Camera-hire firms keep asking us for a ready-built 5-inch FPV quadcopter that they can hand to film crews, and we want to build 600 a year. It should take off at 650 g with its pack and carry another 160 g on top, usually a small action camera. I want 14 N of lift from each rotor at full throttle, and 3.3 minutes of hard flying at 620 W average. With propellers on, it has to drop into a 360 x 300 mm case tray. It flies outdoors in dry weather, often over dust and grass.

Crews already own most of the kit. The pack is a six-cell 22.2 V, 1550 mAh one, 48 x 39 x 74 mm and 250 g, with an XT60 plug. Propellers are stock three-blade ones, 132 mm across, with a 5 mm bore for an M5 nut. The digital camera is 20 mm wide with M2 side holes and sees 155 degrees. Please keep the propellers out of its picture, and let the pilot tilt it by hand from level to 40 degrees up. Its video unit is 33.5 mm square and 13 high, on M2 holes 25.5 mm apart. Spare control boards on the usual 30.5 mm pattern should fit too. It also needs GPS, so that a lost one can be found.

They will crash it. A propeller nut can take 220 N sideways in a tumble, and the rotor has to stay on, though small wearing parts may need changing afterwards. Crews must be able to mend it with hand tools, replacing only what broke. We're a small metalworking and electronics shop: we don't cut carbon-fibre laminate, and our printers can't run rubbery plastics.

The designer's answer:

**What the flying asks for**

Four rotors at 14 N give 56 N. I expect about 0.75 kg at take-off and 0.91 kg with payload, so full thrust is 56 / (0.91 x 9.81) = 6.3 times the loaded weight. The frame sees 14 N upward at each motor in flight, and 220 N sideways at a propeller nut in a tumble. The average current is 620 / 22.2 = 28 A.

**1. Rotors beside the nose, not in front of it**

A square layout with a 230 mm diagonal sweeps 294 x 294 mm and fits the case. With the lens close ahead of the body, though, its discs begin 56° off the lens axis. I widen the front row to 187 mm and close the two rows to 137 mm. The discs then begin about 71° off axis with the lens level, and 69° at the worst tilt, but the picture reaches 77.5°. Spreading the front row to the case's limit gains only about 4° more and lengthens the arms by 20 mm.

So I lengthen the nose by 16 mm instead, for about 9 g. The level lens is then 53 mm ahead of the front rotors' axes, and the discs begin at 90° + atan(53 / 93.5) - asin(65.9 / 107.5) = 82°. The worst tilt is about 25° up. The nearest blade tip then lies 0.158 forward and 0.087 up for each unit of distance, which is acos(0.158 x 0.906 + 0.087 x 0.423) = 80° off axis. The nose still ends 12 mm behind the front of the discs, so it takes no room in the case. Fore and aft, the discs clear each other by 137 - 131.8 = 5.2 mm. The rear row is 183 mm wide.

**2. Four separate arms, clamped and dowelled**

A one-piece cross is stiff, but one bent arm scraps all of it. I clamp four 5 mm arms between two 2 mm plates. Each arm has two M3 screws only 10 to 12 mm apart. Their 0.2 mm of clearance would let a rear rotor wander 2 mm, too much beside a 5.2 mm disc gap. Two 2.5 mm dowels about 24 mm apart, with 0.03 mm of play, bring that to under 0.2 mm.

Carbon laminate would be lighter, but the shop can't cut it. Aluminium 7075-T6 is the stiff, strong sheet that it can mill. Slots under the motor leads win back some weight. In a rear arm, two 3.15 mm legs remain beside each slot: 14 N x 69 mm / 26 mm³ = 37 MPa, against a yield of about 500. Without slots the tip would rise 0.58 mm at full thrust; the slots add a little.

**3. Direct drive, and what 14 N costs in torque**

Gears would add mass and wear, and an outrunner reaches the speed alone. For 14 N from a 132 mm disc, ideal power is 14^1.5 / √(2 x 1.2 x 0.0136) = 290 W. At an assumed 55% efficiency that is about 525 W, or 0.17 N m at 30,000 rpm. A 1700 rpm/V winding gives 5.6 mN m per ampere, so its 35 A peak gives 0.2 N m and its lasting 20 A gives 0.11.

I buy the wound 23 x 6 mm stator, the magnets and the 684 bearings, and make the base, bell, ring and shaft. Fourteen magnets run 0.2 mm from the stator in a steel ring with a 1.05 mm wall. The ring is pressed into an aluminium bell, whose skirt is 0.55 mm thick. A thicker ring would need a larger bell. The steel runs saturated, which I estimate costs about 2% of the flux.

**4. A rotor that stays on**

The hollow shaft is hardened 420 stainless. The propeller nut clamps hub and bell onto its collar; a screw and washer in its foot hold it below the lower bearing. At 220 N on the nut, bending at the upper bearing is 220 x 18.5 / 5.8 = 700 MPa, or 220 x 22.1 / 5.8 = 840 MPa if the blow lands on the nut's top. Steel tempered to 34 HRC (about 1,050 MPa tensile, 800 yield) may then yield at its skin, first at the 0.2 mm root beside the bearing. The whole section gives way only at about 800 x 9.1 = 7.3 N m, against 220 x 22.1 = 4.9 N m, so the rotor stays on. The upper bearing then sees 220 x 25 / 6.5 = 850 N and the lower one about 630 N, so I expect to change both after such a blow.

Retaining compound would make that a bench job, so the bearings go in on a light press of 0.01 mm alone. It grips with at most 39 MPa on 113 mm². At a friction of 0.15, some 660 N draws a bearing, or about 0.5 N m on an M4 screw. A small hand puller with such a screw comes with each craft, and presses the new bearings home too.

**5. One 21 mm bay for the electronics**

The speed controller sits on soft grommets with the flight controller above it. The stack's screws end 16 mm above the deck, leaving 5 mm for the strap and wiring. The video unit lies behind it, over an open window in the deck.

Each bridge conducts through two 1.4 milliohm MOSFETs: 2 x 0.0014 x 20² = 1.1 W at 20 A. With switching I estimate 7 W for all four. A finned spreader is bonded on the upper twelve.

**6. Camera, pack and antennas**

Two milled plates hold the camera between silicone inserts. An M2 screw each side squeezes the insert, and friction holds the angle. The barrel meets the frame only at 15° down and 46° up.

The pack lies on top under a strap, and slides aft for balance. Without it, I estimate that the craft's 500 g centre about 14 mm ahead of the rotors' middle. The pack must then centre 500 x 14 / 250 = 28 mm behind it, which is about 40 mm aft of the place drawn. The pad still bears 54 of its 74 mm there. GPS sits on the nose, between camera and pack. The video antennas stand in soft sockets at the tail, so that they fold in a crash; their stalks pass the rear blade tips by nearly 7 mm at rest and about 5 mm at full thrust.

**7. Leads**

Three 20 AWG leads run from each motor under a cover to the speed controller's edge. Two 12 AWG leads carry up to 140 A for seconds to the XT60, which is rated at 60 A lasting and 180 A in bursts. They are tied to the top plate to relieve their joints. A 560 µF, 35 V capacitor and a suppressor on each board absorb braking surges. There is no fuse, and the plug is the only power switch.

**Making, at 600 a year**

- Arms and plates: milled from sheet; inside corners of 2 mm or more suit a 4 mm cutter. The middle plate is 6061-T6, soft enough for press nuts.
- Camera plates: milled 7075-T6, tapped in their edges.
- Motor base, bell, flux ring and shaft: turned; the shaft is then hardened and ground.
- Bumper, arm guards and tail holder: moulded TPU, since the printers can't run it. The GPS holder needn't flex and is printed in PETG.
- Wire covers: extruded PVC, cut to length.
- Heat spreader: sawn from a 6063-T6 profile.
- Camera inserts: moulded silicone.
- Both control boards: FR4, built in our own electronics shop.

**Assembly**

1. Fit press nuts, standoffs, video unit and receiver to the middle plate.
2. Set the arms on the lower plate's dowels, add the deck and drive the screws from below.
3. Screw on the camera cage and bumper.
4. Build and balance the motors, and screw them on through guard and arm. The M3 x 10 screws end flush with the top of the motor's 3 mm foot, 1.2 mm below the coils; use none longer.
5. Fit the tail holder and press on the antenna leads while the bay is open.
6. Fit the speed controller, solder its leads, then add wire covers and flight controller.
7. Close the top plate; add GPS, pad, propellers and pack.

**Check against the brief**

- 650 g at take-off: missed. I estimate about 750 g, chiefly from the aluminium frame; to be weighed. The motor plugs asked for below add to it. Can you accept that, or would you buy in carbon-laminate arms, lower plates and top plates, which save part of it if the dowels hold in them? The middle plate stays aluminium for its press nuts.
- 160 g payload: met. Lift is ample, and a second strap, 400 mm long, comes with each craft for a camera on the pack. Round the top plate, the pack and a standing camera 71 mm wide and 51 high, a common size at this weight, it runs 50 + 2 x 91 + 71 = 303 mm, which leaves 97 mm to overlap. The pack's own 250 mm strap would be 53 mm short.
- 14 N a rotor: the arms carry it; thrust is to be tested on a stand.
- 3.3 minutes at 620 W: 22.2 x 1.55 / 620 = 0.055 h. That empties the pack; with a fifth kept in reserve it is 2.7 minutes, so missed in practice. The full time needs 620 x 0.055 / (22.2 x 0.8) = 1.92 Ah: will you accept 2.7 minutes, or a larger, heavier pack?
- Propellers out of the picture: met. The lens reaches 77.5° off axis and the discs begin at about 80° at the worst tilt.
- Tilt of 0 to 40°: met, as the barrel is free up to 46°.
- Case: met, 319 x 269 mm in a tray of 360 x 300.
- 220 N on a nut: the shaft stays whole, at 4.9 N m of the 7.3 it can bear, but may bend slightly, and is then changed together with its bell; repeated blows are to be tested for cracks at its root. A blow along an arm gives 220 x 32 / 26 = 270 MPa in it; one across also twists the slotted length, which is to be tested.
- Mending with hand tools: met for a single arm, without soldering, but slowly. The motor and wire cover come off and the lower plate drops, which takes its twelve screws and the stack nuts and loosens the other arms too. Missed for the motors and the speed controller: a new one has to be soldered on. The motor leads must get plugs that bear 35 A, for which room has to be found, and a spare speed controller must come with its capacitor, its halves of those plugs, its power leads and XT60 already soldered on. Bearings are changed with the hand puller, once motor and wire cover are off the arm; whether they creep in a hot base is to be tested.
- Pack, propeller, camera, video and board fits: met. The pack is drawn at 48 x 39 x 74 mm, the propeller's 5.04 mm bore on a 5 mm shaft, the camera in a 20 mm bay, and the video unit and boards on 25.5 and 30.5 mm holes.
- GPS: fitted, but it stops if the pack is thrown off. The flight controller is therefore set to radio its position throughout the flight, so that the pilot's handset keeps the last one. Finding a lost craft is to be tested.
- Dry outdoor use: the bearings have shields only, so dust life is to be tested, as is the speed controller's temperature.

The model that follows doesn't have the motor plugs, the bearing puller or the second strap yet. Sell none before you have settled the weight and flying time, the motor leads are put right, and the tests named above are passed.

design.py (build123d, millimetres) builds the pieces and their assembly, and ends with product, the parts list, where each made piece names the folder of its shop programs. Its other words: bodies: what moves as one, the first standing still; joins: how the copies of a body hold; joints: a tree, each at 0 in the pose drawn; holds_by: the pair that keeps a setting, or hand, or load; cables: drawn only; order: each copy with the way it comes from, and how far; show: about six seconds of the product at work; in_place: wound, tied or threaded where it sits; yearly: how many are made in a year; spec: the ratings, loads, sizes and flows of such a product; drives: what moves each axis; tools: tool points with their payload; balances: it walks, flies, swims or balances. Part 1 of 2:

FILE: design.py
"""Five-inch deadcat FPV quadcopter. The nose points to -y, so the pilot's left is +x."""
import math

from build123d import *


# ---- Rotor axes
FRONT_X, REAR_X, ROW_Y = 93.5, 91.5, 68.5
FRONT_SWEEP, REAR_SWEEP = -15, 46.5  # the arms' directions, from +x
# name, side, rear, hand (1 anticlockwise from above), first blade's angle, first window's angle
ROTORS = [("front right", -1, False, -1, 102.3, 289), ("front left", 1, False, 1, 76.8, 264),
          ("rear left", 1, True, -1, 44.5, 240), ("rear right", -1, True, 1, 137.5, 318)]

ARM_T, PLATE_T, BAY_H = 5, 2, 21
ARM_Z = 6  # set by the guards' feet
LOWER_Z, ARM_TOP = ARM_Z - PLATE_T, ARM_Z + ARM_T
DECK_Z = ARM_TOP + PLATE_T
TOP_Z = DECK_Z + BAY_H
ROOF_Z = TOP_Z + PLATE_T
M3_CLEAR, M3_SINK, M2_CLEAR, PRESS_NUT_HOLE, PRESS_NUT_H = 3.2, 6.72, 2.2, 4.2, 1.5

# ---- Arms
ARM_HALF, WAIST_X, ARM_FRONT_Y, ARM_REAR_Y, BUTT_GAP = 5.4, 27.5, -58.5, 5, 0.1
# half of the motor pad: along the arm from the shaft, across, corner radius
PAD = [(-21, ARM_HALF, 12), (-8.5, 14.6, 7), (0, 11.9, 4), (5.5, 14.6, 4), (10.5, 11.6, 6), (16.5, 9.2, 12), (23, 3.2, 3)]
MOTOR_CIRCLE, SHAFT_RELIEF = 16, 8  # standard 16 x 16 motor foot: four M3, opposite ones 16 apart
PAD_WINDOW, PAD_HOLE_AT, PAD_HOLE_D = [(8, 0, 2), (12, -7, 2), (21.5, 0, 2), (12, 7, 2)], 8.2, 4  # mostly under the bell
SLOT_W, FRONT_SLOTS, REAR_SLOTS = 4.5, [(8, 31), (34, 56)], [(8, 29), (32, 50), (53, 71)]  # under motor and wire cover, from the shaft inward
FRONT_ARM_SCREW, REAR_ARM_SCREW = (16.5, -52.5), (16, 0)
FRONT_DOWELS, REAR_DOWELS = [(4, -54.5), (19, -34)], [(4, 1.5), (19, -17)]
DOWEL_D, DOWEL_L, DOWEL_PRESS, DOWEL_PLAY, DOWEL_PILOT = 2.5, 8, 0.03, 0.03, 2.6  # tight in the lower plate, sliding in the arms, and guiding the middle plate

# ---- Body
STACK_Y, STACK_PITCH = -25.5, 30.5  # standard 30.5 mm stack
VIDEO_Y, VIDEO_PITCH, VIDEO_W, VIDEO_H = 39, 25.5, 33.5, 13  # standard 25.5 mm M2 video bay
VIDEO_PLUG, VIDEO_FEED, FEED_SINK = (30, 7), (9.5, 14.2), 2  # its side socket (y, height) and its two U.FL sockets on top
MID_POST, TAIL_POST, POST_D, POST_THREAD = (14, 19), (12.5, 60), 5, 7
RECEIVER_Y, RECEIVER, TIE_X, TIE_HOLE, TIE_T, TIE_W = 12.5, (18, 11, 3.5), 9.5, 3, 0.8, 2.4
RECEIVER_PLUG, RECEIVER_FEED = (-5.8, -3.5), (-6.6, 3.3)  # sockets in its top
NOSE = [(16.5, -106.5, 3), (18.5, -112, 2), (15.5, -121, 2), (9.2, -121, 2), (6.2, -117.2, 2)]  # long enough for the lens to see past the propellers

# ---- Camera cage
CAGE_X, CAGE_T = 11, 5.5
CAGE_SCREW_X = CAGE_X + CAGE_T / 2
CAGE_TOP_Y, CAGE_FOOT_Y = (-104.8, -54.3), (-114.5, -66)  # top and foot screws
CAGE_TOP_THREAD, CAGE_FOOT_THREAD, CAGE_REBATE, CAGE_BEVEL = 7, 7.6, 1.4, 0.7
CAGE_RUN_OUT = 0.8  # drilled past each thread; the drill's point stays clear of the insert's seat and the lens relief
ROOF_FRONT, ROOF_NOTCH = -108, -103.2  # the top plate's front edge, and its notch for the lens
CAMERA_Y, CAMERA_Z, CAMERA_TILT, CAMERA_W = -104.8, 20.5, 12, 20  # standard 20 mm camera bay
INSERT_W, INSERT_L, INSERT_LIP, INSERT_SQUEEZE, INSERT_RECESS, INSERT_GRIP = 8, 11, 1.5, 0.25, 2, 0.25
BUMPER_WALL, BUMPER_FLOOR, BUMPER_LIP, BUMPER_SEAT = 1.5, 3, 1.5, 1.2

# ---- GPS
GPS_Y = sum(CAGE_TOP_Y) / 2
HOLDER_FLANGE, HOLDER_H, HOLDER_TOP = 2, 8, 24
GPS_BOARD, GPS_PATCH, GPS_PATCH_H, GPS_SEAT = 21, 19, 4, 4.1
PRINT_PLAY = 0.2  # a side, round what a print holds
GPS_BOARD_T, GPS_SHIELD, GPS_SHIELD_Y, GPS_PLUG_Y = 1, (15, 12, 2), -2.5, 7
GPS_FOAM, HOLDER_EAVE = (14, 11, 1.5), 35  # the foam is squeezed by a quarter, and presses the board under the holder's eaves

# ---- Guards and wire covers
GUARD_WALL, GUARD_FLOOR, GUARD_RIM, GUARD_PLAY, GUARD_WALL_END, GUARD_FLOOR_END = 1.6, 2, 4, 0.25, -14.5, -19.5
GUARD_BEVEL = 1
COVER_BASE, COVER_TOP, COVER_H, COVER_WALL, COVER_RIDGE = 4.9, 3.6, 3.2, 1, 0.3
FRONT_COVER, REAR_COVER = (21.5, 47), (18.5, 76.5)  # start from the shaft, length

# ---- Motor 2306, heights from its foot
BASE_T, BASE_D, BASE_BAY_R, BASE_BAY_AT = 3, 21.8, 6, 13
TUBE_D, TUBE_H, SHOULDER_D, WEB_D = 11, 13, 12.4, 7.6
BEARING_BORE, BEARING_D, BEARING_W, LOW_BEARING_Z = 4, 9, 4, 2.5  # 684ZZ
BEARING_SEAT = BEARING_D - 0.01
JOURNAL_D = BEARING_BORE - 0.01  # the shaft slides through both inner rings by hand
STATOR_D, STATOR_H, STATOR_Z, TEETH, COIL_END = 23, 6, 5.9, 12, 1.7  # the coils stay 1.2 above the motor screws
AIR_GAP, MAGNET_T, MAGNET_H, MAGNET_W, MAGNETS = 0.2, 1, 7, 4.5, 14
RING_BORE = STATOR_D + 2 * (AIR_GAP + MAGNET_T)
RING_D, RING_Z, RING_TOP, RING_PRESS, BOND = 27.4, 4.3, 12.5, 0.1, 0.04  # the loosest ring still grips in a hot bell
RING_TAPER, RING_TAPER_L = 0.5, 1  # the ring's lead-in, which clears the cone that ends its seat under the bell's dome
MAGNET_Z = RING_TOP - MAGNET_H  # below the magnets the ring's bore is the land for balancing putty
COMB_D, COMB_H, COMB_TOOTH, COMB_PLAY, LEDGE_D, LEDGE_H = 24, 0.8, 0.6, 0.06, 24.2, 0.6  # the ring's teeth space the magnets, and the bell's ledge stops them
BELL_D, BELL_Z, BELL_CEILING, BELL_H, BELL_SEAT_D, BELL_HOLE, WINDOW_PAIRS = 28.5, 3.5, 15.2, 19, 13, 5.5, 5
# corners of the bell's outside: radius, height, rounding
BELL_SKIN = [(14.1, BELL_Z, 0), (BELL_D / 2, 5.5, 8), (BELL_D / 2, 14.6, 6), (BELL_SEAT_D / 2, 18.7, 0), (BELL_SEAT_D / 2, BELL_H, 0)]
LARGE_WINDOW = [(6.8, -1.5, 1.2), (11.7, -4.7, 1.8), (12.7, 0, 8), (11.7, 4.7, 1.8), (6.8, 1.5, 1.2)]
SMALL_WINDOW = [(3.2, 0, 1.05), (12.4, -2.6, 1.7), (12.4, 2.6, 1.7)]
END_FLOAT = 0.1  # the washer seats on the shaft's foot, so its screw doesn't load the balls
SHAFT_Z, SHAFT_TOP, SHAFT_THREAD_Z, SHAFT_BORE, SHAFT_TAP = LOW_BEARING_Z - END_FLOAT, 33.8, 22, 2.05, 5
COLLAR_D, COLLAR_Z, RACE_D, ROOT_R, PRESS = 7, 14, 5.1, 0.2, 0.03
WASHER_T, WASHER_BORE, WASHER_D = 0.5, 2.7, 5  # ISO 7092 M2.5

# ---- Propeller 5.2 x 3.6, three blades; standard M5 seat
PROP_D, HUB_D, HUB_H, HUB_BORE, BLADES, TIP_R = 131.8, 14, 7, 5.04, 3, 1.6
HUB_POCKET_D, HUB_POCKET_AT, HUB_POCKET_H = 2, 4.7, 5
BLADE_EDGE, BLADE_CAMBER = 0.25, 0.04  # the trailing edge's thickness, and the camber as a share of the chord
# radius, trailing edge (y, z), leading edge (y, z), thickness
BLADE = [(4, -4.4, 1.2, 4.4, 5.2, 3), (10, -5.6, 0.7, 6, 5.9, 2.2), (20, -7.2, 0.4, 7.5, 6.3, 1.6), (30, -6.2, 1, 8.1, 6.4, 1.3), (40, -4.6, 1.7, 8, 6.1, 1.1),
         (50, -3.3, 2.4, 7, 5.4, 0.9), (59, -2.6, 2.9, 5.2, 4.8, 0.7), (66.5, -2.2, 3.1, 2.6, 4.1, 0.5)]

# ---- Stack
BOARD_T, BOARD_HOLE, GROMMET_D, GROMMET_THIN, GROMMET_THICK = 1.6, 4, 7.5, 1.5, 2.8
GROMMET_H = GROMMET_THIN + BOARD_T + GROMMET_THICK
STACK_Z = DECK_Z + PRESS_NUT_H
ESC_Z, FC_Z = STACK_Z + GROMMET_THIN, STACK_Z + GROMMET_H + GROMMET_THICK
ESC_HALF, ESC_WING, ESC_TAB, FC_W, PHASE_PITCH = 20, 22.5, 24.5, 37, 4.4
POWER_PAD, CAP_HOLE, CAP_D, CAP_L, CAP_Z = (7.8, 21), (2.5, 22.5), 10, 20, DECK_Z + RECEIVER[2] + 5  # on the speed controller
ESC_PLUG_X, GPS_PLUG_X, VIDEO_PLUG_X, RECEIVER_PLUG_X, PLUG_H = 4.5, -6.5, 5.8, -6.5, 1.5  # JST SH sockets
FET_X, FET_PITCH, FET_W, FET_H = 17.2, 3.9, 3.1, 0.8  # two rows of six on each face
SINK_HALF, SINK_L, SINK_T, SINK_LIFT, SINK_H, FINS, FIN_PITCH = 19, 21, 0.9, 0.5, 2.3, 10, 4.1  # the heat spreader on the upper rows, clear of the flight controller's coils

# ---- Pack, strap, plugs and antennas
PAD_T, CELLS, CELL_W, PACK_H, PACK_L, PACK_Y, SLEEVE_T = 2, 6, 7.9, 39, 74, -49, 0.3
PACK_W, PACK_Z = CELLS * CELL_W + 2 * SLEEVE_T, ROOF_Z + PAD_T
PACK_TOP, PACK_END = PACK_Z + PACK_H, PACK_Y + PACK_L
STRAP_Y, STRAP_W, STRAP_T, STRAP_SEAM = -8, 20, 2, 0.25
BUCKLE_X, BUCKLE_Z, BUCKLE_SPAN, BUCKLE_WIRE = -2, PACK_TOP + 3, 15, 1.8
XT60_W, XT60_T, XT60_PITCH = 15.8, 8.2, 7.2  # standard XT60
CRAFT_PLUG = Plane((0, 75.5, 55), (1, 0, 0), (0, 0.5, 0.866))  # origin where the leads enter
PACK_PLUG = Plane((14.5, 46.5, 80.5), (0.9, 0, 0.42), (0.32, 0.65, -0.69))
BALANCE_PLUG = Plane((1, 44, 66), (1, 0, 0), (0, 0, -1))
ANTENNA_FOOT, ANTENNA_SPREAD, ANTENNA_LEAN, ANTENNA_L, STALK_D = (6.5, 64, 23), 34, 26, 60, 3.6  # the stalks clear the rear blade tips by 6.7, and by 5 at full thrust
SOCKET_W, SOCKET_H, SOCKET_L, SOCKET_GRIP, SLEEVE_D, SLEEVE_GRIP, HOLDER_DRAFT = 7, 7, 11, 0.3, 8, 0.3, 0.75
TOWER, TOWER_CORE = (13, 7.4), (8, 3.6, 7)  # under each socket, and the hollow in its foot
DIPOLE_D, DIPOLE_L, DIPOLE_STEM, DIPOLE_TIE = 3.2, 50, 6, 20
DIPOLE_Y, DIPOLE_Z = 69, DECK_Z + DIPOLE_D / 2
FEED_Z, FEED_HOLE = DECK_Z + VIDEO_H + 1, 2.6
POWER_D, LEAD_TIE_Y, LEAD_TIE_X, RAIL_X, RAIL_W = 4.4, 48.5, 6, 9, 5.5  # 12 AWG, tied to the top plate's tail rails
TAIL_NOTCH = 57.5  # the leads stay under the top plate as far as this

BELOW, ABOVE = (Align.CENTER, Align.CENTER, Align.MAX), (Align.CENTER, Align.CENTER, Align.MIN)
FLIP = Rot(180, 0, 0)


def sin(angle):
    return math.sin(math.radians(angle))


def cos(angle):
    return math.cos(math.radians(angle))


def rounded_edges(corners, closed=True):
    """Lines and arcs through corners (x, y, radius)."""
    spots, runs = [Vector(x, y) for x, y, _ in corners], []
    for k, (at, (_, _, radius)) in enumerate(zip(spots, corners)):
        if not radius:
            runs.append([at])
            continue
        back, on = (spots[k - 1] - at).normalized(), (spots[(k + 1) % len(spots)] - at).normalized()
        half = math.acos(back.dot(on)) / 2
        reach = radius / math.tan(half)
        runs.append([at + back * reach, at + (back + on).normalized() * (radius / math.sin(half) - radius), at + on * reach])
    edges = []
    for k, run in enumerate(runs):
        if len(run) == 3:
            edges.append(Edge.make_three_point_arc(*run))
        if closed or k + 1 < len(runs):
            step = runs[(k + 1) % len(runs)][0] - run[-1]
            assert step.dot(spots[(k + 1) % len(spots)] - spots[k]) > 0, f"the radii at {corners[k]} overlap"
            edges.append(Edge.make_line(run[-1], run[-1] + step))
    return edges


def outline(corners):
    """A face from corners (x, y, radius), facing up."""
    area = sum(a[0] * b[1] - b[0] * a[1] for a, b in zip(corners, corners[1:] + corners[:1]))
    return Face(Wire(rounded_edges(corners if area > 0 else corners[::-1])))


def both_sides(half):
    """Corners of a shape that is symmetric about x = 0."""
    return half + [(-x, y, r) for x, y, r in reversed(half) if x]


def pairs(*spots):
    return [(side * x, y) for x, y in spots for side in (1, -1)]


def square(pitch, y=0):
    return pairs((pitch / 2, y - pitch / 2), (pitch / 2, y + pitch / 2))


def arm_frame(rear, side=1):
    """On the arm's top at the shaft, with x outward along the arm."""
    x, y, sweep = (REAR_X, ROW_Y, REAR_SWEEP) if rear else (FRONT_X, -ROW_Y, FRONT_SWEEP)
    return Location((side * x, y, ARM_TOP), (0, 0, sweep if side > 0 else 180 - sweep))


def on_arm(rear, along, across):
    spot = (arm_frame(rear) * Pos(along, across)).position
    return spot.X, spot.Y


def arm_edge(rear, across, x=None, y=None):
    """Where an arm's edge reaches x or y."""
    (x0, y0), (x1, y1) = on_arm(rear, 0, across), on_arm(rear, 1, across)
    along = (x - x0) / (x1 - x0) if y is None else (y - y0) / (y1 - y0)
    return on_arm(rear, along, across)


def antenna_frame(side):
    x, y, z = ANTENNA_FOOT
    way = (side * sin(ANTENNA_SPREAD), cos(ANTENNA_SPREAD) * sin(ANTENNA_LEAN), cos(ANTENNA_SPREAD) * cos(ANTENNA_LEAN))
    return Plane((side * x, y, z), (way[1], -way[0], 0), way)


PAD_CORNERS = [(u, -v, r) for u, v, r in PAD] + PAD[::-1]
STACK_HOLES, VIDEO_HOLES = square(STACK_PITCH, STACK_Y), square(VIDEO_PITCH, VIDEO_Y)
ARM_SCREWS, POSTS, DOWELS = pairs(FRONT_ARM_SCREW, REAR_ARM_SCREW), pairs(MID_POST, TAIL_POST), pairs(*FRONT_DOWELS, *REAR_DOWELS)
MOTOR_HOLES = square(MOTOR_CIRCLE * sin(45))
CAGE_TOPS, CAGE_FEET = (pairs(*[(CAGE_SCREW_X, y) for y in rows]) for rows in (CAGE_TOP_Y, CAGE_FOOT_Y))


# ================================================================ frame
def arm(rear, root):
    """The left arm about its middle plane; turned over, it is the right one."""
    with BuildPart() as piece:
        with BuildSketch():
            add(outline([(*on_arm(rear, u, v), r) for u, v, r in PAD_CORNERS] + root))
            with Locations(*[on_arm(rear, *hole) for hole in MOTOR_HOLES], REAR_ARM_SCREW if rear else FRONT_ARM_SCREW, STACK_HOLES[2 * rear]):
                Circle(M3_CLEAR / 2, mode=Mode.SUBTRACT)
            with Locations(*(REAR_DOWELS if rear else FRONT_DOWELS)):
                Circle((DOWEL_D + DOWEL_PLAY) / 2, mode=Mode.SUBTRACT)
            with Locations(on_arm(rear, 0, 0)):
                Circle(SHAFT_RELIEF / 2, mode=Mode.SUBTRACT)
            with Locations(on_arm(rear, 0, PAD_HOLE_AT), on_arm(rear, 0, -PAD_HOLE_AT)):
                Circle(PAD_HOLE_D / 2, mode=Mode.SUBTRACT)
            add(outline([(*on_arm(rear, u, v), r) for u, v, r in PAD_WINDOW]), mode=Mode.SUBTRACT)
            for start, end in REAR_SLOTS if rear else FRONT_SLOTS:
                with Locations(on_arm(rear, -(start + end) / 2, 0)):
                    SlotOverall(end - start, SLOT_W, rotation=REAR_SWEEP if rear else FRONT_SWEEP, mode=Mode.SUBTRACT)
        extrude(amount=ARM_T / 2, both=True)
    return piece.part


def make_front_arm():
    butt = STACK_Y - BUTT_GAP  # the roots meet round a central opening
    return arm(False, [(*arm_edge(False, ARM_HALF, x=WAIST_X), 9), (WAIST_X, butt, 0.5), (21, butt, 1), (11, -38.5, 3), (10, -50.5, 4), (BUTT_GAP, -51.5, 1),
                       (BUTT_GAP, ARM_FRONT_Y, 0.5), (*arm_edge(False, -ARM_HALF, y=ARM_FRONT_Y), 30)])


def make_rear_arm():
    butt = STACK_Y + BUTT_GAP
    return arm(True, [(*arm_edge(True, ARM_HALF, y=ARM_REAR_Y), 8), (BUTT_GAP, ARM_REAR_Y, 0.5), (BUTT_GAP, -1.5, 1), (10, -2.5, 4), (11, -12.5, 3), (21, butt, 1),
                      (WAIST_X, butt, 0.5), (*arm_edge(True, -ARM_HALF, x=WAIST_X), 35)])


def make_arm_dowel():  # ISO 2338
    with BuildPart() as piece:
        Cylinder(DOWEL_D / 2, DOWEL_L, align=ABOVE)
        chamfer(piece.edges().filter_by(GeomType.CIRCLE), DOWEL_D / 10)
    return piece.part


def plate(half, windows, holes, sunk=()):
    """A body plate: half its outline, its windows, its holes by diameter, and those that are countersunk."""
    with BuildPart() as piece:
        with BuildSketch():
            add(outline(both_sides(half)))
            for window in windows:
                add(outline(window), mode=Mode.SUBTRACT)
            for d, spots in holes.items():
                with Locations(*spots):
                    Circle(d / 2, mode=Mode.SUBTRACT)
        extrude(amount=PLATE_T)
        for x, y in sunk:
            with Locations((x, y, PLATE_T)):
                CounterSinkHole(M3_CLEAR / 2, M3_SINK / 2, counter_sink_angle=90)
    return piece.part


STACK_WINDOW = both_sides([(7, STACK_Y - 21, 4), (10, STACK_Y - 10, 4), (17.5, STACK_Y, 3), (10, STACK_Y + 10, 4), (7, STACK_Y + 21, 4)])


def make_lower_plate():
    half = [(22.5, ARM_REAR_Y, 4), (22.5, -56, 4), (19, -60, 4), (19, -67.5, 2), (16.5, -71, 3)] + NOSE
    windows = [both_sides([(6, -106, 3), (10, -94, 3), (7.5, -62, 3)]), STACK_WINDOW]
    return plate(half, windows, {M3_CLEAR: STACK_HOLES + ARM_SCREWS + CAGE_FEET, DOWEL_D - DOWEL_PRESS: DOWELS})


def make_middle_plate():
    half = [(21, -57.5, 4.5), (20, -44, 10), (22, -34, 10), (22, -17, 10), (20.5, 3, 6), (17.5, 10, 8), (18, 23, 8), (16.5, 54, 8), (16.5, 64.5, 3.5), (7, 64.5, 2), (5, 62, 2)]
    windows = [STACK_WINDOW, both_sides([(7, 22.5, 3), (12.5, VIDEO_Y, 4), (7, 57, 3)])]
    return plate(half, windows, {PRESS_NUT_HOLE: STACK_HOLES + ARM_SCREWS, M3_CLEAR: POSTS, M2_CLEAR: VIDEO_HOLES, TIE_HOLE: pairs((TIE_X, RECEIVER_Y)), DOWEL_PILOT: DOWELS})


TOP_WAIST = 17


def make_top_plate():
    """Its nose is the GPS module's floor. The strap lies in its waist, or behind the middle standoffs when the pack is set aft; the power leads rise in its tail notch"""
    side, rail, strap = CAGE_X + CAGE_T, RAIL_X + RAIL_W, (STRAP_Y - STRAP_W / 2 - 1, STRAP_Y + STRAP_W / 2 + 1)
    half = [(7.2, ROOF_NOTCH, 2), (10.5, ROOF_FRONT, 1), (side, ROOF_FRONT, 1), (side, -45, 6), (19.5, -38, 6), (19.5, strap[0] - 4, 2), (TOP_WAIST, strap[0], 2), (TOP_WAIST, strap[1], 2),
            (19.5, strap[1] + 4, 2), (19, 23, 8), (rail, 32, 12), (rail, 53, 4), (16.5, 56.5, 3), (16.5, 64, 3.5), (8, 64, 1.5), (7.5, TAIL_NOTCH, 3)]
    slots = [[(way * x, y, 2) for x, y in corners] for way in (1, -1) for corners in ([(2, -48), (12, -43), (12, -23), (2, -27)], [(2, -22.5), (12, -18.5), (12, 2), (2, 6)])]
    gps_lead = both_sides([(10, GPS_Y + GPS_PLUG_Y - 2.8, 2), (9, -53, 2)])
    windows = slots + [gps_lead, both_sides([(10, 10.5, 2), (8.5, 26, 2)]), both_sides([(RAIL_X, 30.5, 3), (RAIL_X, 53.5, 3)])]
    return plate(half, windows, {M3_CLEAR: POSTS + CAGE_TOPS}, sunk=pairs(MID_POST))


# bears 54 of the pack's 74 when it is set 40 aft for balance, and is cut back round the deck screws
BATTERY_PAD = both_sides([(14, -47, 3), (17, -38, 4), (16, -22, 8), (16, 5, 8), (17, 14.5, 2), (10, 14.5, 3), (10, 23.5, 3), (16.5, 23.5, 2), (14, 33, 8), (14, LEAD_TIE_Y - 3, 3)])


def make_battery_pad():
    with BuildPart() as piece:
        with BuildSketch():
            add(outline(BATTERY_PAD))
        extrude(amount=PAD_T)
    return piece.part


def make_standoff():
    with BuildPart() as piece:
        Cylinder(POST_D / 2, BAY_H, align=ABOVE)
        chamfer(piece.edges().filter_by(GeomType.CIRCLE), 0.3)
        Cylinder(2.5 / 2, BAY_H, align=ABOVE, mode=Mode.SUBTRACT)
        with Locations((0, 0, 0), (0, 0, BAY_H - POST_THREAD)):
            Cylinder(3 / 2, POST_THREAD, align=ABOVE, mode=Mode.SUBTRACT)
    return piece.part


# The camera plate seen from the side (y, z, radius)
CAGE_PROFILE = [(-119.5, ARM_Z, 1), (-121, 13.5, 3), (-121, 21, 10), (-116, 30.5, 10), (ROOF_FRONT, TOP_Z, 1), (-50.5, TOP_Z, 1),
                (-50.5, 23.5, 2), (-57, 23.5, 2.5), (-61, 17, 4), (-61, ARM_Z, 1), (-71, ARM_Z, 1), (-75, 10, 2.5), (-105.5, 10, 2.5), (-109.5, ARM_Z, 1)]
CAGE_WINDOW = [(-96, 14.5, 2.2), (-72, 14.5, 2.2), (-62, 26.5, 2.2), (-66, 30.5, 2.2), (-96, 30.5, 2.2)]
CAGE_RELIEF = [(-128, 15.5, 2.2), (-111, 15.5, 2.2), (-111, 37, 2.2), (-128, 37, 2.2)]
# tapped holes: y, z of the mouth, direction, depth
CAGE_TAPS = [(y, TOP_Z, -1, CAGE_TOP_THREAD) for y in CAGE_TOP_Y] + [(y, ARM_Z, 1, CAGE_FOOT_THREAD) for y in CAGE_FOOT_Y]


def make_left_camera_plate():
    with BuildPart() as piece:
        with BuildSketch(Plane.YZ):
            add(outline(CAGE_PROFILE))
            add(outline(CAGE_WINDOW), mode=Mode.SUBTRACT)
            with Locations((CAMERA_Y, CAMERA_Z)):
                SlotOverall(INSERT_L, INSERT_W, mode=Mode.SUBTRACT)
        extrude(amount=CAGE_T)
        chamfer(piece.faces().sort_by(Axis.X)[-1].outer_wire().edges(), CAGE_BEVEL)
        with BuildSketch(Plane.YZ):
            add(outline(CAGE_RELIEF))
        extrude(amount=CAGE_REBATE, mode=Mode.SUBTRACT)
        for y, z, way, depth in CAGE_TAPS:
            with Locations(Plane((CAGE_T / 2, y, z), z_dir=(0, 0, way))):
                Cylinder(3 / 2, depth, align=ABOVE, mode=Mode.SUBTRACT)
                Cylinder(2.5 / 2, depth + CAGE_RUN_OUT, align=ABOVE, mode=Mode.SUBTRACT)
    return piece.part


def make_right_camera_plate():
    left = make_left_camera_plate()
    with BuildPart() as piece:
        add(left)
        mirror(about=Plane.YZ, mode=Mode.REPLACE)
    return piece.part


INSERT_FLANGE = CAGE_X - CAMERA_W / 2 + INSERT_SQUEEZE


def make_camera_insert():
    """z = 0 lies on the plate's inner face; the flange is squeezed against the camera."""
    with BuildPart() as piece:
        with BuildSketch():
            SlotOverall(INSERT_L + INSERT_GRIP, INSERT_W + INSERT_GRIP)
        extrude(amount=CAGE_T)
        with BuildSketch():
            SlotOverall(INSERT_L + 2 * INSERT_LIP, INSERT_W + 2 * INSERT_LIP)
        extrude(amount=-INSERT_FLANGE)
        with Locations((0, 0, CAGE_T)):
            CounterBoreHole(M2_CLEAR / 2, 5.2 / 2, INSERT_RECESS)
    return piece.part


def nose_face(grow):
    """The lower plate's nose, grown by so much and ending behind its ears."""
    with BuildSketch() as nose:
        add(outline(both_sides([(16.5, -80, 0)] + NOSE)))
        offset(amount=grow)
        with Locations((0, NOSE[0][1] - 1)):
            Rectangle(60, 30, align=(Align.CENTER, Align.MAX), mode=Mode.INTERSECT)
    return nose.sketch


def make_chin_bumper():
    """z = 0 is the lower plate's underside."""
    outer, inner = nose_face(BUMPER_WALL), nose_face(GUARD_PLAY)
    with BuildPart() as piece:
        extrude(outer, amount=BUMPER_LIP, dir=(0, 0, 1))
        extrude(inner, amount=BUMPER_LIP, dir=(0, 0, 1), mode=Mode.SUBTRACT)
        extrude(outer, amount=BUMPER_SEAT, dir=(0, 0, -1))
        with BuildSketch(Plane.XY.offset(-BUMPER_SEAT)):  # skid between the screw heads
            add(outline(both_sides([(9.5, -108.5, 1), (9.5, -116.5, 1)])))
        extrude(amount=BUMPER_SEAT - BUMPER_FLOOR, taper=10)
        with Locations(*CAGE_FEET[:2]):
            Hole(M3_CLEAR / 2)
    return piece.part


def make_gps_holder():
    """A hood that the four screws draw down over the module, onto its foam."""
    half, front, rear = CAGE_X + CAGE_T, ROOF_FRONT + 0.2 - GPS_Y, -50.5 - GPS_Y
    notch, pocket = ROOF_NOTCH + 0.4 - GPS_Y, GPS_BOARD + 2 * PRINT_PLAY
    eaves = GPS_SEAT - PRINT_PLAY * cos(HOLDER_EAVE) / sin(HOLDER_EAVE)
    screws = [(x, y - GPS_Y) for x, y in CAGE_TOPS]
    with BuildPart() as piece:
        with BuildSketch():
            add(outline(both_sides([(7.2, notch, 2), (10.7, front, 1), (half, front, 1), (half, rear, 2)])))
        extrude(amount=HOLDER_FLANGE)
        with BuildSketch(Plane.XY.offset(HOLDER_FLANGE)):
            add(outline(both_sides([(half - 0.2, notch + 0.3, 2), (half - 0.2, -notch + 3, 2)])))
        with BuildSketch(Plane.XY.offset(HOLDER_H)):
            add(outline(both_sides([(HOLDER_TOP / 2, -HOLDER_TOP / 2, 2), (HOLDER_TOP / 2, HOLDER_TOP / 2, 2)])))
        loft()
        with Locations(*[(x, y, HOLDER_FLANGE) for x, y in screws]):
            Cone(3.4, 5.4, HOLDER_H, align=ABOVE, mode=Mode.SUBTRACT)
            Hole(M3_CLEAR / 2 + 0.1)
        with BuildSketch():  # pocket
            Rectangle(pocket, pocket)
        extrude(amount=eaves, mode=Mode.SUBTRACT)
        with BuildSketch(Plane.XY.offset(eaves)):
            Rectangle(pocket, pocket)
        extrude(amount=1.6, taper=HOLDER_EAVE, mode=Mode.SUBTRACT)
        Box(GPS_PATCH + 2 * PRINT_PLAY, GPS_PATCH + 2 * PRINT_PLAY, HOLDER_H, align=ABOVE, mode=Mode.SUBTRACT)
    return piece.part


def make_gps_foam():
    with BuildPart() as piece:
        Box(*GPS_FOAM, align=ABOVE)
    return piece.part


def tower_foot(side):
    """The middle of a tower's footprint, with x the way that its antenna leans."""
    socket = antenna_frame(side)
    return Location((socket.origin.X, socket.origin.Y, DECK_Z), (0, 0, math.degrees(math.atan2(socket.z_dir.Y, socket.z_dir.X)))) * Pos(4, 0)


def tail_moulding():
    """Soft TPU: two sleeves that grip the rear standoffs, a tower for each video antenna, and a cradle for the receiver's."""
    floor, ridge = Plane.XY.offset(DECK_Z), DIPOLE_D / 2
    with BuildPart() as tower:
        socket = antenna_frame(1)
        with BuildSketch(Plane(tower_foot(1))):
            RectangleRounded(*TOWER, 1)
        extrude(amount=BAY_H, taper=HOLDER_DRAFT)
        split(bisect_by=socket.offset(SOCKET_L), keep=Keep.BOTTOM)
        split(bisect_by=Plane(socket.origin, z_dir=-socket.y_dir).offset(SOCKET_H / 2), keep=Keep.BOTTOM)
    with BuildPart() as piece:
        add(tower.part)
        with Locations((*TAIL_POST, DECK_Z)):
            Cone(SLEEVE_D / 2, SLEEVE_D / 2 - BAY_H * sin(HOLDER_DRAFT), BAY_H, align=ABOVE)
            Cylinder((POST_D - SLEEVE_GRIP) / 2, BAY_H, align=ABOVE, mode=Mode.SUBTRACT)
        mirror(about=Plane.YZ)
        with BuildSketch(floor):
            with Locations((0, DIPOLE_Y)):
                Rectangle(2 * DIPOLE_TIE + 5, SOCKET_W)
        extrude(amount=SOCKET_H, taper=HOLDER_DRAFT)
        for side in (1, -1):
            with BuildSketch(Plane(tower_foot(side))):
                SlotOverall(*TOWER_CORE[:2])
            extrude(amount=TOWER_CORE[2], taper=HOLDER_DRAFT, mode=Mode.SUBTRACT)
        with BuildSketch(Plane.YZ):  # groove, open below
            with Locations((DIPOLE_Y, DIPOLE_Z)):
                Circle(ridge)
                Polygon((-ridge, 0), (-ridge - 0.05, -ridge), (ridge + 0.05, -ridge), (ridge, 0), align=None)
        extrude(amount=DIPOLE_L / 2, both=True, mode=Mode.SUBTRACT)
        with Locations((0, DIPOLE_Y, DIPOLE_Z)):
            Cylinder(FEED_HOLE / 2, SOCKET_H, align=ABOVE, mode=Mode.SUBTRACT)
    return piece.part


def make_tail_holder():
    """Each tower's socket grips an antenna's stalk, and lets it fold in a crash; the lead leaves through its floor."""
    moulding, bore = tail_moulding(), (STALK_D - SOCKET_GRIP) / 2
    with BuildPart() as piece:
        add(moulding)
        with Locations(antenna_frame(1), antenna_frame(-1)):
            Cylinder(bore, SOCKET_L + 1, align=ABOVE, mode=Mode.SUBTRACT)
            Cone(0, bore, 0.6 * bore, align=BELOW, mode=Mode.SUBTRACT)
            Cylinder(FEED_HOLE / 2, 6, align=BELOW, mode=Mode.SUBTRACT)
    return piece.part


def pad_face(grow, end):
    """The motor pad's outline, grown by so much and cut off at end."""
    with BuildSketch() as pad:
        add(outline(PAD_CORNERS + [(-35, ARM_HALF, 0), (-35, -ARM_HALF, 0)]))
        offset(amount=grow)
        with Locations((end, 0)):
            Rectangle(60, 40, align=(Align.MIN, Align.CENTER), mode=Mode.INTERSECT)
    return pad.sketch


def make_arm_guard():
    """z = 0 is the arm's underside."""
    rim, room = pad_face(GUARD_WALL, GUARD_WALL_END), pad_face(GUARD_PLAY, GUARD_FLOOR_END)
    floor, sole = pad_face(GUARD_WALL, GUARD_FLOOR_END), pad_face(GUARD_WALL - GUARD_BEVEL, GUARD_FLOOR_END + GUARD_BEVEL)
    with BuildPart() as piece:
        extrude(rim, amount=GUARD_RIM, dir=(0, 0, 1))
        fillet(piece.edges().group_by(Axis.Z)[-1], 0.8)
        extrude(room, amount=GUARD_RIM, dir=(0, 0, 1), mode=Mode.SUBTRACT)
        extrude(floor, amount=GUARD_FLOOR - GUARD_BEVEL, dir=(0, 0, -1))
        loft([Pos(0, 0, GUARD_BEVEL - GUARD_FLOOR) * floor.face(), Pos(0, 0, -GUARD_FLOOR) * sole.face()], ruled=True)
        with Locations((0, 0, -GUARD_FLOOR)):  # ring foot between the screw heads
            Cone(4.3, 4.9, ARM_Z - GUARD_FLOOR, align=BELOW)
        with Locations((0, 0, -ARM_Z)):
            Cone(2.4, 2.2, ARM_Z, align=ABOVE, mode=Mode.SUBTRACT)
        with Locations(*MOTOR_HOLES):
            Hole(M3_CLEAR / 2)
    return piece.part


# half of the section, outside and then inside: a ridge runs along each shoulder
COVER_HALF = [(2, COVER_H), (2.4, COVER_H + COVER_RIDGE), (COVER_TOP - 0.4, COVER_H + COVER_RIDGE), (COVER_TOP + 0.3, COVER_H - 0.3), (COVER_BASE, 0),
              (COVER_BASE - 1.1 * COVER_WALL, 0), (COVER_TOP - 0.6 * COVER_WALL, COVER_H - COVER_WALL)]
COVER_SECTION = COVER_HALF + [(-y, z) for y, z in reversed(COVER_HALF)]


def wire_cover(length):
    with BuildPart() as piece:
        with BuildSketch(Plane.YZ):
            Polygon(*COVER_SECTION, align=None)
        extrude(amount=-length)
    return piece.part


def make_front_wire_cover():
    return wire_cover(FRONT_COVER[1])


def make_rear_wire_cover():
    return wire_cover(REAR_COVER[1])


# ================================================================ motor and propeller
def turned(corners):
    """A half section (radius, z, rounding) in the XZ plane."""
    return Plane.XZ * outline([(*corner, 0)[:3] for corner in corners])


LEAD_IN = 0.3
BASE_OUTSIDE = [(TUBE_D / 2 - LEAD_IN, TUBE_H), (TUBE_D / 2, TUBE_H - LEAD_IN), (TUBE_D / 2, STATOR_Z), (SHOULDER_D / 2, STATOR_Z), (SHOULDER_D / 2, BASE_T), (BASE_D / 2, BASE_T), (BASE_D / 2, 0)]


def make_motor_base():
    seat, web, low, high = BEARING_SEAT / 2, WEB_D / 2, LOW_BEARING_Z + BEARING_W, TUBE_H - BEARING_W
    with BuildPart() as piece:
        revolve(turned(BASE_OUTSIDE + [(seat + LEAD_IN, 0), (seat, LEAD_IN), (seat, low), (web, low), (web, high), (seat, high), (seat, TUBE_H - LEAD_IN), (seat + LEAD_IN, TUBE_H)]), Axis.Z)
        with PolarLocations(BASE_BAY_AT, 4):  # bays for air and leads
            Cylinder(BASE_BAY_R, BASE_T, align=ABOVE, mode=Mode.SUBTRACT)
        with Locations(*MOTOR_HOLES):
            Cylinder(3 / 2, BASE_T, align=ABOVE, mode=Mode.SUBTRACT)
    return piece.part


BELL_INSIDE = [(RING_D / 2 + LEAD_IN / 3, BELL_Z), (RING_D / 2, BELL_Z + LEAD_IN), (RING_D / 2, RING_TOP - COMB_H), (RING_D / 2 - LEAD_IN, RING_TOP), (LEDGE_D / 2, RING_TOP),
               (LEDGE_D / 2, RING_TOP + LEDGE_H), (10, BELL_CEILING), (BELL_HOLE / 2 + LEAD_IN, BELL_CEILING), (BELL_HOLE / 2, BELL_CEILING + LEAD_IN)]


def make_bell():
    with BuildPart() as piece:
        revolve(turned(BELL_SKIN + [(BELL_HOLE / 2, BELL_H)] + BELL_INSIDE[::-1]), Axis.Z)
        with BuildSketch(Plane.XY.offset(RING_TOP + LEDGE_H)):
            for window, start in ((LARGE_WINDOW, 0), (SMALL_WINDOW, 180 / WINDOW_PAIRS)):
                with PolarLocations(0, WINDOW_PAIRS, start):
                    add(outline(window))
        extrude(amount=BELL_H, mode=Mode.SUBTRACT)
    return piece.part


def make_flux_ring():
    """Its rim is a comb: each magnet stands between two teeth."""
    outer, bore, comb = (RING_D + RING_PRESS) / 2, RING_BORE / 2, RING_TOP - COMB_TOOTH
    with BuildPart() as piece:
        revolve(turned([(bore + LEAD_IN / 2, RING_Z), (outer, RING_Z), (outer, RING_TOP - RING_TAPER_L), (outer - RING_TAPER, RING_TOP), (COMB_D / 2, RING_TOP), (COMB_D / 2, comb), (bore, comb),
                        (bore, RING_Z + LEAD_IN)]), Axis.Z)
        with Locations((0, 0, RING_TOP - COMB_H)):
            with PolarLocations(bore, MAGNETS):
                Box(4, MAGNET_W + COMB_PLAY, COMB_H, align=ABOVE, mode=Mode.SUBTRACT)
    return piece.part


def make_balancing_putty():
    """Each finished bell is spun on the balancer, and dabbed on its light side until 0.03 g mm is left (G 6.3)."""
    with BuildPart() as piece:
        revolve(turned([(RING_BORE / 2 - 0.7, RING_Z + LEAD_IN, 0.3), (RING_BORE / 2, RING_Z + LEAD_IN), (RING_BORE / 2, MAGNET_Z - 0.1), (RING_BORE / 2 - 0.7, MAGNET_Z - 0.1)]), Axis.Z, 60)
    return piece.part


SEAT_TOP = BELL_H - 0.3
SHAFT_OUTSIDE = [(2, SHAFT_TOP), (2.5, SHAFT_TOP - 0.5), (2.5, SEAT_TOP), ((BELL_HOLE + PRESS) / 2, SEAT_TOP - 0.5), ((BELL_HOLE + PRESS) / 2, BELL_CEILING), (COLLAR_D / 2, BELL_CEILING), (COLLAR_D / 2, COLLAR_Z),
                 (RACE_D / 2, COLLAR_Z), (RACE_D / 2, TUBE_H), (JOURNAL_D / 2, TUBE_H, ROOT_R), (JOURNAL_D / 2, SHAFT_Z + LEAD_IN), (JOURNAL_D / 2 - LEAD_IN, SHAFT_Z)]


def make_motor_shaft():
    """Hollow, with the standard M5 propeller thread above and M2.5 in its foot. Hardened and tempered tough, it bears 220 N sideways on the nut."""
    with BuildPart() as piece:
        revolve(turned(SHAFT_OUTSIDE + [(1.25, SHAFT_Z), (1.25, SHAFT_Z + SHAFT_TAP), (SHAFT_BORE / 2, SHAFT_Z + SHAFT_TAP), (SHAFT_BORE / 2, SHAFT_TOP - 0.4), (SHAFT_BORE / 2 + 0.4, SHAFT_TOP)]), Axis.Z)
    return piece.part


def ring(bore, d, height):
    with BuildPart() as piece:
        with BuildSketch():
            Circle(d / 2)
            Circle(bore / 2, mode=Mode.SUBTRACT)
        extrude(amount=height)
    return piece.part


def make_shaft_washer():
    return ring(WASHER_BORE, WASHER_D, WASHER_T)


def make_bearing_inner():
    with BuildPart() as piece:
        revolve(turned([(BEARING_BORE / 2, 0, 0.25), (2.6, 0), (2.6, BEARING_W), (BEARING_BORE / 2, BEARING_W, 0.25)]), Axis.Z)
    return piece.part


def make_bearing_outer():
    with BuildPart() as piece:
        revolve(turned([(2.8, 0), (BEARING_D / 2, 0, 0.25), (BEARING_D / 2, BEARING_W, 0.25), (2.8, BEARING_W)]), Axis.Z)
    return piece.part


TOOTH_W = 2


def make_stator_core():
    with BuildPart() as piece:
        with BuildSketch(Plane.XY.offset(STATOR_Z)):
            Circle(STATOR_D / 2)
            Circle(STATOR_D / 2 - 0.8, mode=Mode.SUBTRACT)
            with PolarLocations(STATOR_D / 2, TEETH, 180 / TEETH):
                Rectangle(3, 1.3, mode=Mode.SUBTRACT)
            with PolarLocations(8.6, TEETH):
                Rectangle(4.8, TOOTH_W)
            Circle(6.7)
            Circle((TUBE_D + BOND) / 2, mode=Mode.SUBTRACT)
        extrude(amount=STATOR_H)
        chamfer(piece.edges().filter_by(GeomType.CIRCLE).group_by(SortBy.RADIUS)[0], LEAD_IN)
    return piece.part


def make_stator_winding():
    middle, height = STATOR_Z + STATOR_H / 2, STATOR_H + 2 * COIL_END
    with BuildPart() as coil:
        for radius, width in ((6.9, 3.3), (10.3, 5)):
            with BuildSketch(Plane.YZ.offset(radius)):
                with Locations((0, middle)):
                    RectangleRounded(width, height, 1.5)
        loft()
        with Locations((8.6, 0, middle)):
            Box(5, TOOTH_W, STATOR_H, mode=Mode.SUBTRACT)
    with BuildPart() as piece:
        with BuildSketch(Plane.XY.offset(STATOR_Z - 1.2)):  # wires that cross from coil to coil
            Circle(7.5)
            Circle(6.7, mode=Mode.SUBTRACT)
        extrude(amount=0.8)
        with PolarLocations(0, TEETH):
            add(coil.part)
    return piece.part


def make_magnet():
    with BuildPart() as piece:
        with BuildSketch(Plane.XY.offset(MAGNET_Z)):
            Circle((RING_BORE - BOND) / 2)
            Circle(RING_BORE / 2 - MAGNET_T, mode=Mode.SUBTRACT)
            Rectangle(RING_BORE, MAGNET_W, align=(Align.MIN, Align.CENTER), mode=Mode.INTERSECT)
        extrude(amount=MAGNET_H)
        chamfer(piece.edges().group_by(Axis.Z)[-1], 0.15)
    return piece.part


LEAD_D, LEAD_PITCH, LEAD_Z, SLEEVE_END = 1.8, 1.85, 1.1, 17.5  # 20 AWG


def make_lead_sleeve():
    """The three leads as they leave the winding, in their heat-shrink sleeve."""
    with BuildPart() as piece:
        with BuildSketch(Plane.YZ.offset(-SLEEVE_END)):
            with Locations((0, LEAD_Z + 0.1)):
                RectangleRounded(2 * (LEAD_PITCH + LEAD_Z), 2 * LEAD_Z, 1)
        extrude(amount=SLEEVE_END - 8.2)
        with Locations((-9.2, 0, LEAD_Z)):
            with GridLocations(0, LEAD_PITCH, 1, 3):
                Cylinder(LEAD_D / 2 - 0.1, STATOR_Z - COIL_END - LEAD_Z, align=ABOVE)
    return piece.part


def blade_section(row, hand):
    """A cambered NACA four-digit aerofoil, from the trailing edge over the back, round the nose and along the face."""
    radius, y0, z0, y1, z1, thickness = row
    nose, chord = Vector(radius, hand * y1, z1), Vector(0, hand * (y0 - y1), z0 - z1)
    up, points = Vector(0, hand * (z0 - z1), y1 - y0).normalized(), []
    for k in range(-8, 9):
        x = 1 - cos(90 * k / 8)
        half = 5 * thickness * (0.2969 * math.sqrt(x) - 0.126 * x - 0.3516 * x ** 2 + 0.2843 * x ** 3 - 0.1036 * x ** 4) + x * BLADE_EDGE / 2
        points.append(nose + chord * x + up * (4 * BLADE_CAMBER * chord.length * x * (1 - x) - math.copysign(half, k)))
    return Face(Wire([Edge.make_spline(points, parameters=list(range(len(points)))), Edge.make_line(points[-1], points[0])]))


HUB_DRAFT = 0.08


def propeller(hand):
    tip, (_, trailing, _, leading, _, _) = PROP_D / 2, BLADE[-1]
    with BuildPart() as blade:
        loft([blade_section(row, hand) for row in BLADE])
        with BuildSketch():  # the tip's rounded corners
            add(outline([(0, -hand * 20, 0), (tip - 8, hand * (trailing - 2), 0), (tip - 0.05, hand * (trailing + 0.2), TIP_R), (tip - 0.05, hand * (leading - 0.4), TIP_R), (tip - 8, hand * (leading + 5), 0), (0, hand * 20, 0)]))
        extrude(amount=HUB_H, mode=Mode.INTERSECT)
    with BuildPart() as piece:
        Cone(HUB_D / 2, HUB_D / 2 - HUB_DRAFT, HUB_H, align=ABOVE)
        with PolarLocations(0, BLADES):
            add(blade.part)
        Cone(HUB_BORE / 2 + HUB_DRAFT, HUB_BORE / 2, HUB_H, align=ABOVE, mode=Mode.SUBTRACT)
        with PolarLocations(HUB_POCKET_AT, 2 * BLADES, 30):
            Cone(HUB_POCKET_D / 2, HUB_POCKET_D / 2 - HUB_DRAFT, HUB_POCKET_H, align=ABOVE, mode=Mode.SUBTRACT)
    return piece.part


def make_anticlockwise_propeller():
    return propeller(1)


def make_clockwise_propeller():
    return propeller(-1)


# ================================================================ boards
ESC_OUTLINE = both_sides([(ESC_HALF, -ESC_HALF, 3), (ESC_HALF, -14.6, 0.6), (ESC_WING, -13.6, 0.6), (ESC_WING, 13.6, 0.6), (ESC_HALF, 14.6, 0.6), (ESC_HALF, ESC_HALF, 3), (13, ESC_HALF, 1), (11.5, ESC_TAB, 1)])

FC_OUTLINE = both_sides([(FC_W / 2, -FC_W / 2, 3), (FC_W / 2, FC_W / 2, 3)])
CAP_LEG, POWER_HOLE, PHASE_HOLE, PHASE_X = 0.6, 3, 1.2, 21.1
USB_PEG, USB_PEG_D = (12.2, 2.89), 0.65  # standard USB-C socket


def make_speed_controller():
    with BuildPart() as piece:
        with BuildSketch():
            add(outline(ESC_OUTLINE))
            with Locations(*square(STACK_PITCH)):
                Circle(BOARD_HOLE / 2, mode=Mode.SUBTRACT)
            with Locations(*pairs(CAP_HOLE)):
                Circle(CAP_LEG / 2 + 0.1, mode=Mode.SUBTRACT)
            with Locations(*pairs(POWER_PAD)):
                Circle(POWER_HOLE / 2, mode=Mode.SUBTRACT)
            with GridLocations(2 * PHASE_X, PHASE_PITCH, 2, 6):
                Circle(PHASE_HOLE / 2, mode=Mode.SUBTRACT)
        extrude(amount=BOARD_T)
    return piece.part


FET_SPOTS = pairs(*[(FET_X, (k - 2.5) * FET_PITCH) for k in range(6)])


def make_mosfet():
    with BuildPart() as piece:
        Box(FET_W, FET_W, FET_H, align=ABOVE)
    return piece.part


def sink_section():
    """Two feet that lie on the MOSFETs, and between them a finned bridge over the gate drivers."""
    foot, deck = FET_X - FET_W / 2 - 0.5, SINK_LIFT + SINK_T
    half = [(foot - SINK_LIFT, SINK_LIFT), (foot, 0), (SINK_HALF, 0), (SINK_HALF, SINK_H), (SINK_HALF - SINK_T, SINK_H), (SINK_HALF - SINK_T, deck)]
    for k in reversed(range(FINS // 2 - 1)):
        x = (k + 0.5) * FIN_PITCH
        half += [(x + SINK_T / 2, deck), (x + SINK_T / 2, SINK_H), (x - SINK_T / 2, SINK_H), (x - SINK_T / 2, deck)]
    return half + [(-x, z) for x, z in reversed(half)]


def make_heat_spreader():
    with BuildPart() as piece:
        with BuildSketch(Plane.XZ):
            Polygon(*sink_section(), align=None)
        extrude(amount=SINK_L / 2, both=True)
    return piece.part


def make_flight_controller():
    with BuildPart() as piece:
        with BuildSketch():
            add(outline(FC_OUTLINE))
            with Locations(*square(STACK_PITCH)):
                Circle(BOARD_HOLE / 2, mode=Mode.SUBTRACT)
            with Locations(USB_PEG, (USB_PEG[0], -USB_PEG[1])):
                Circle(USB_PEG_D / 2, mode=Mode.SUBTRACT)
        extrude(amount=BOARD_T)
    return piece.part


def make_grommet():
    flange, neck, top = GROMMET_D / 2, BOARD_HOLE / 2, GROMMET_THIN + BOARD_T
    with BuildPart() as piece:
        revolve(turned([(1.5, 0), (flange, 0, 0.4), (flange, GROMMET_THIN), (neck, GROMMET_THIN), (neck, top), (flange, top), (flange, GROMMET_H, 0.4), (1.5, GROMMET_H)]), Axis.Z)
    return piece.part


def make_capacitor():
    """Lying on the receiver behind the speed controller, whose underside is z = 0, with its legs bent into the board."""
    x, y = CAP_HOLE
    axis, face = CAP_Z - ESC_Z, y + 3
    with BuildPart() as piece:
        with BuildSketch(Plane.XZ.offset(-face)):
            with Locations((0, axis)):
                Circle(CAP_D / 2)
        extrude(amount=-CAP_L)
        fillet(piece.edges().filter_by(GeomType.CIRCLE), 0.6)
        for side in (1, -1):
            with BuildSketch(Plane((side * x, y, -0.8))):
                Circle(CAP_LEG / 2)
            sweep(path=Plane.YZ.offset(side * x) * Wire(rounded_edges([(y, -0.8, 0), (y, axis, 1.2), (face + 1, axis, 0)], closed=False)))
    return piece.part


# ================================================================ bought units
CAMERA_BACK, CAMERA_FRONT, LENS_D = 9.5, 16, 15


def make_camera():
    """About its pivot, looking along z, with y up."""
    with BuildPart() as piece:
        with BuildSketch(Plane.XY.offset(-CAMERA_BACK)):
            RectangleRounded(CAMERA_W, CAMERA_W, 3)
        extrude(amount=CAMERA_BACK + 5.5)
        chamfer(piece.edges().group_by(Axis.Z)[0], 1.5)
        revolve(turned([(0, 5), (9.5, 5), (9.5, 8), (10.5, 8.5), (10.5, CAMERA_FRONT - 1.2, 1), (9.6, CAMERA_FRONT), (LENS_D / 2 + 0.8, CAMERA_FRONT), (LENS_D / 2, CAMERA_FRONT - 1), (0, CAMERA_FRONT - 1)]), Axis.Z)
        with BuildSketch(Plane.XY.offset(10)):  # the catches for a lens filter
            for way in (1, -1):
                add(outline(both_sides([(6.5, way * 7.6, 0), (4.2, way * 10.9, 1)])))
        extrude(amount=CAMERA_FRONT - 11.2)
        with Locations(*[Plane((side * CAMERA_W / 2, 0, 0), z_dir=(-side, 0, 0)) for side in (1, -1)]):
            Cylinder(1, 4.5, align=ABOVE, mode=Mode.SUBTRACT)
    return piece.part


def make_camera_lens():
    with BuildPart() as piece:
        with BuildSketch(Plane.XZ):
            with BuildLine():
                Polyline((0, CAMERA_FRONT + 1), (0, CAMERA_FRONT - 1), (LENS_D / 2, CAMERA_FRONT - 1), (LENS_D / 2, CAMERA_FRONT - 0.6))
                TangentArc((0, CAMERA_FRONT + 1), (LENS_D / 2, CAMERA_FRONT - 0.6), tangent=(1, 0))
            make_face()
        revolve(axis=Axis.Z)
    return piece.part


def make_video_unit():
    with BuildPart() as piece:
        with BuildSketch():
            RectangleRounded(VIDEO_W, VIDEO_W, 3)
        extrude(amount=VIDEO_H)
        with Locations((0, 3, VIDEO_H)):
            with GridLocations(2.6, 0, 11, 1):
                Box(1.3, 22, 1.2, align=BELOW, mode=Mode.SUBTRACT)
        with Locations((0, 4.5 - VIDEO_W / 2, VIDEO_H)):  # recess for the camera's cable
            Box(7, 9, 2.5, align=BELOW, mode=Mode.SUBTRACT)
        with Locations(*[(x, y, VIDEO_H - FEED_SINK) for x, y in pairs(VIDEO_FEED)]):  # standard U.FL sockets, each in a recess that is open to the rear
            Box(5, 6, FEED_SINK, align=ABOVE, mode=Mode.SUBTRACT)
            Cylinder(1, 1.2, align=ABOVE)
        with Locations((VIDEO_W / 2, VIDEO_PLUG[0] - VIDEO_Y, VIDEO_PLUG[1])):  # standard JST SH socket, six poles, keyed by its rib
            Box(6, 7, 2.4, mode=Mode.SUBTRACT)
            with Locations((0, 0, 1.2)):
                Box(3, 4, 1, align=(Align.MAX, Align.CENTER, Align.CENTER))
        with Locations(*square(VIDEO_PITCH)):
            Cylinder(1, 5, align=ABOVE, mode=Mode.SUBTRACT)
    return piece.part


def make_video_antenna():
    top = ANTENNA_L
    with BuildPart() as piece:
        revolve(turned([(0, 0), (STALK_D / 2 - 0.5, 0), (STALK_D / 2, 0.5), (STALK_D / 2, top - 19.5), (3.1, top - 19.5), (3.1, top - 18.3), (2.7, top - 18.3), (2.9, top - 16), (5.4, top - 15.5, 0.5),
                        (7, top - 12.7, 0.5), (7, top - 12.1), (6.8, top - 12.1), (6.8, top - 11.8), (7, top - 11.8), (6.4, top, 1), (0, top)]), Axis.Z)
        with Locations((0, 0, top - 9.5)):  # flutes in the cap, above its seam
            with PolarLocations(7.1, 4, 15):
                Cylinder(0.8, 9.5, rotation=(0, -3, 0), align=ABOVE, mode=Mode.SUBTRACT)
    return piece.part


def make_receiver():
    with BuildPart() as piece:
        Box(*RECEIVER, align=ABOVE)
        fillet(piece.edges().filter_by(Axis.Y), 0.8)
        with Locations((*RECEIVER_PLUG, RECEIVER[2])):  # standard JST SH socket, four poles
            Box(4.6, 2, 2.5, align=BELOW, mode=Mode.SUBTRACT)
        with Locations((*RECEIVER_FEED, RECEIVER[2] - FEED_SINK)):  # standard U.FL socket
            Cylinder(1.7, FEED_SINK, align=ABOVE, mode=Mode.SUBTRACT)
            Cylinder(1, 1.2, align=ABOVE)
    return piece.part


def make_receiver_antenna():
    with BuildPart() as piece:
        Cylinder(DIPOLE_D / 2, DIPOLE_L, rotation=(0, 90, 0))
        fillet(piece.edges().filter_by(GeomType.CIRCLE), 1)
        Cylinder(FEED_HOLE / 2 - PRINT_PLAY, DIPOLE_STEM, align=ABOVE)
    return piece.part


def cable_tie(corners, head):
    """Drawn tight round corners (x, y, radius), with its head on the strap's outside at head (x, y, direction)."""
    x, y, way = head
    with BuildPart() as piece:
        with BuildSketch():
            add(outline(corners))
            offset(amount=TIE_T)
            add(outline(corners), mode=Mode.SUBTRACT)
        extrude(amount=TIE_W / 2, both=True)
        with Locations(Location((x, y, 0), (0, 0, way))):
            Box(3, 4, 4.2, align=(Align.MIN, Align.CENTER, Align.CENTER))
    return piece.part


def make_deck_tie():
    """Round capacitor, receiver and middle plate, whose top is y = 0."""
    half, top, axis = RECEIVER[0] / 2, RECEIVER[2], CAP_Z - DECK_Z
    slope = math.degrees(math.atan2(axis - top, half) + math.asin(CAP_D / 2 / math.hypot(axis - top, half)))
    return cable_tie(both_sides([(half, -PLATE_T, 0.2), (half, top, 0.8), (0, axis + CAP_D / 2 / cos(slope), CAP_D / 2)]), (4, -PLATE_T, -90))


def make_antenna_tie():
    return cable_tie([(x * SOCKET_W / 2, y * SOCKET_H / 2, 0.02) for x, y in ((1, -1), (1, 1), (-1, 1), (-1, -1))], (-SOCKET_W / 2, 0, 180))


def make_lead_tie():
    """Relieves a power lead's solder joint: round the lead and the top plate's rail, whose underside is y = 0. Its head lies below, clear of the pack."""
    edge, lead, low = RAIL_X + RAIL_W, LEAD_TIE_X - POWER_D / 2, -POWER_D - 0.4
    corners = [(edge, 0, 0.02), (edge, PLATE_T, 0.02), (RAIL_X - 0.5, PLATE_T, 1), (lead, 0.6, 2.2), (lead, low, 2.2), (LEAD_TIE_X + 2.4, low, 2.2), (RAIL_X + 1, 0, 0.9)]
    return cable_tie(corners, (edge - 1.5, 0, -90))


def make_gps_board():
    """z = 0 is the face that carries the ceramic."""
    with BuildPart() as piece:
        Box(GPS_BOARD, GPS_BOARD, GPS_BOARD_T, align=BELOW)
        with Locations((0, GPS_SHIELD_Y, -GPS_BOARD_T)):
            Box(*GPS_SHIELD, align=BELOW)
        with Locations((GPS_PLUG_X, GPS_PLUG_Y, -GPS_BOARD_T)):
            Box(6, 4.3, 2.9, align=BELOW)
    return piece.part


def make_gps_ceramic():
    half = GPS_PATCH / 2
    with BuildPart() as piece:
        with BuildSketch():
            add(outline([(-half + 1.2, -half, 0), (half, -half, 0.4), (half, half, 0.4), (-half, half, 0.4), (-half, -half + 1.2, 0)]))
        extrude(amount=GPS_PATCH_H)
    return piece.part


def make_gps_radiator():
    """The patch antenna's metal plate, with the head of its feed pin."""
    with BuildPart() as piece:
        with BuildSketch():
            Polygon((-6, -7.4), (6, -7.4), (7.4, -6), (7.4, 6), (6, 7.4), (-7.4, 7.4), (-7.4, -6), align=None)
        extrude(amount=0.15)
        with Locations((0, 2.6, 0.15)):
            Cone(1.6, 0.7, 0.6, align=ABOVE)
    return piece.part


END_PLATE, TAPE_L, NECK_L = 1, 20, 10


def pack_section(inset):
    """The pack's outline across, about its middle."""
    return outline(both_sides([(PACK_W / 2 - inset, inset - PACK_H / 2, 3 - inset), (PACK_W / 2 - inset, PACK_H / 2 - inset, 3 - inset)]))
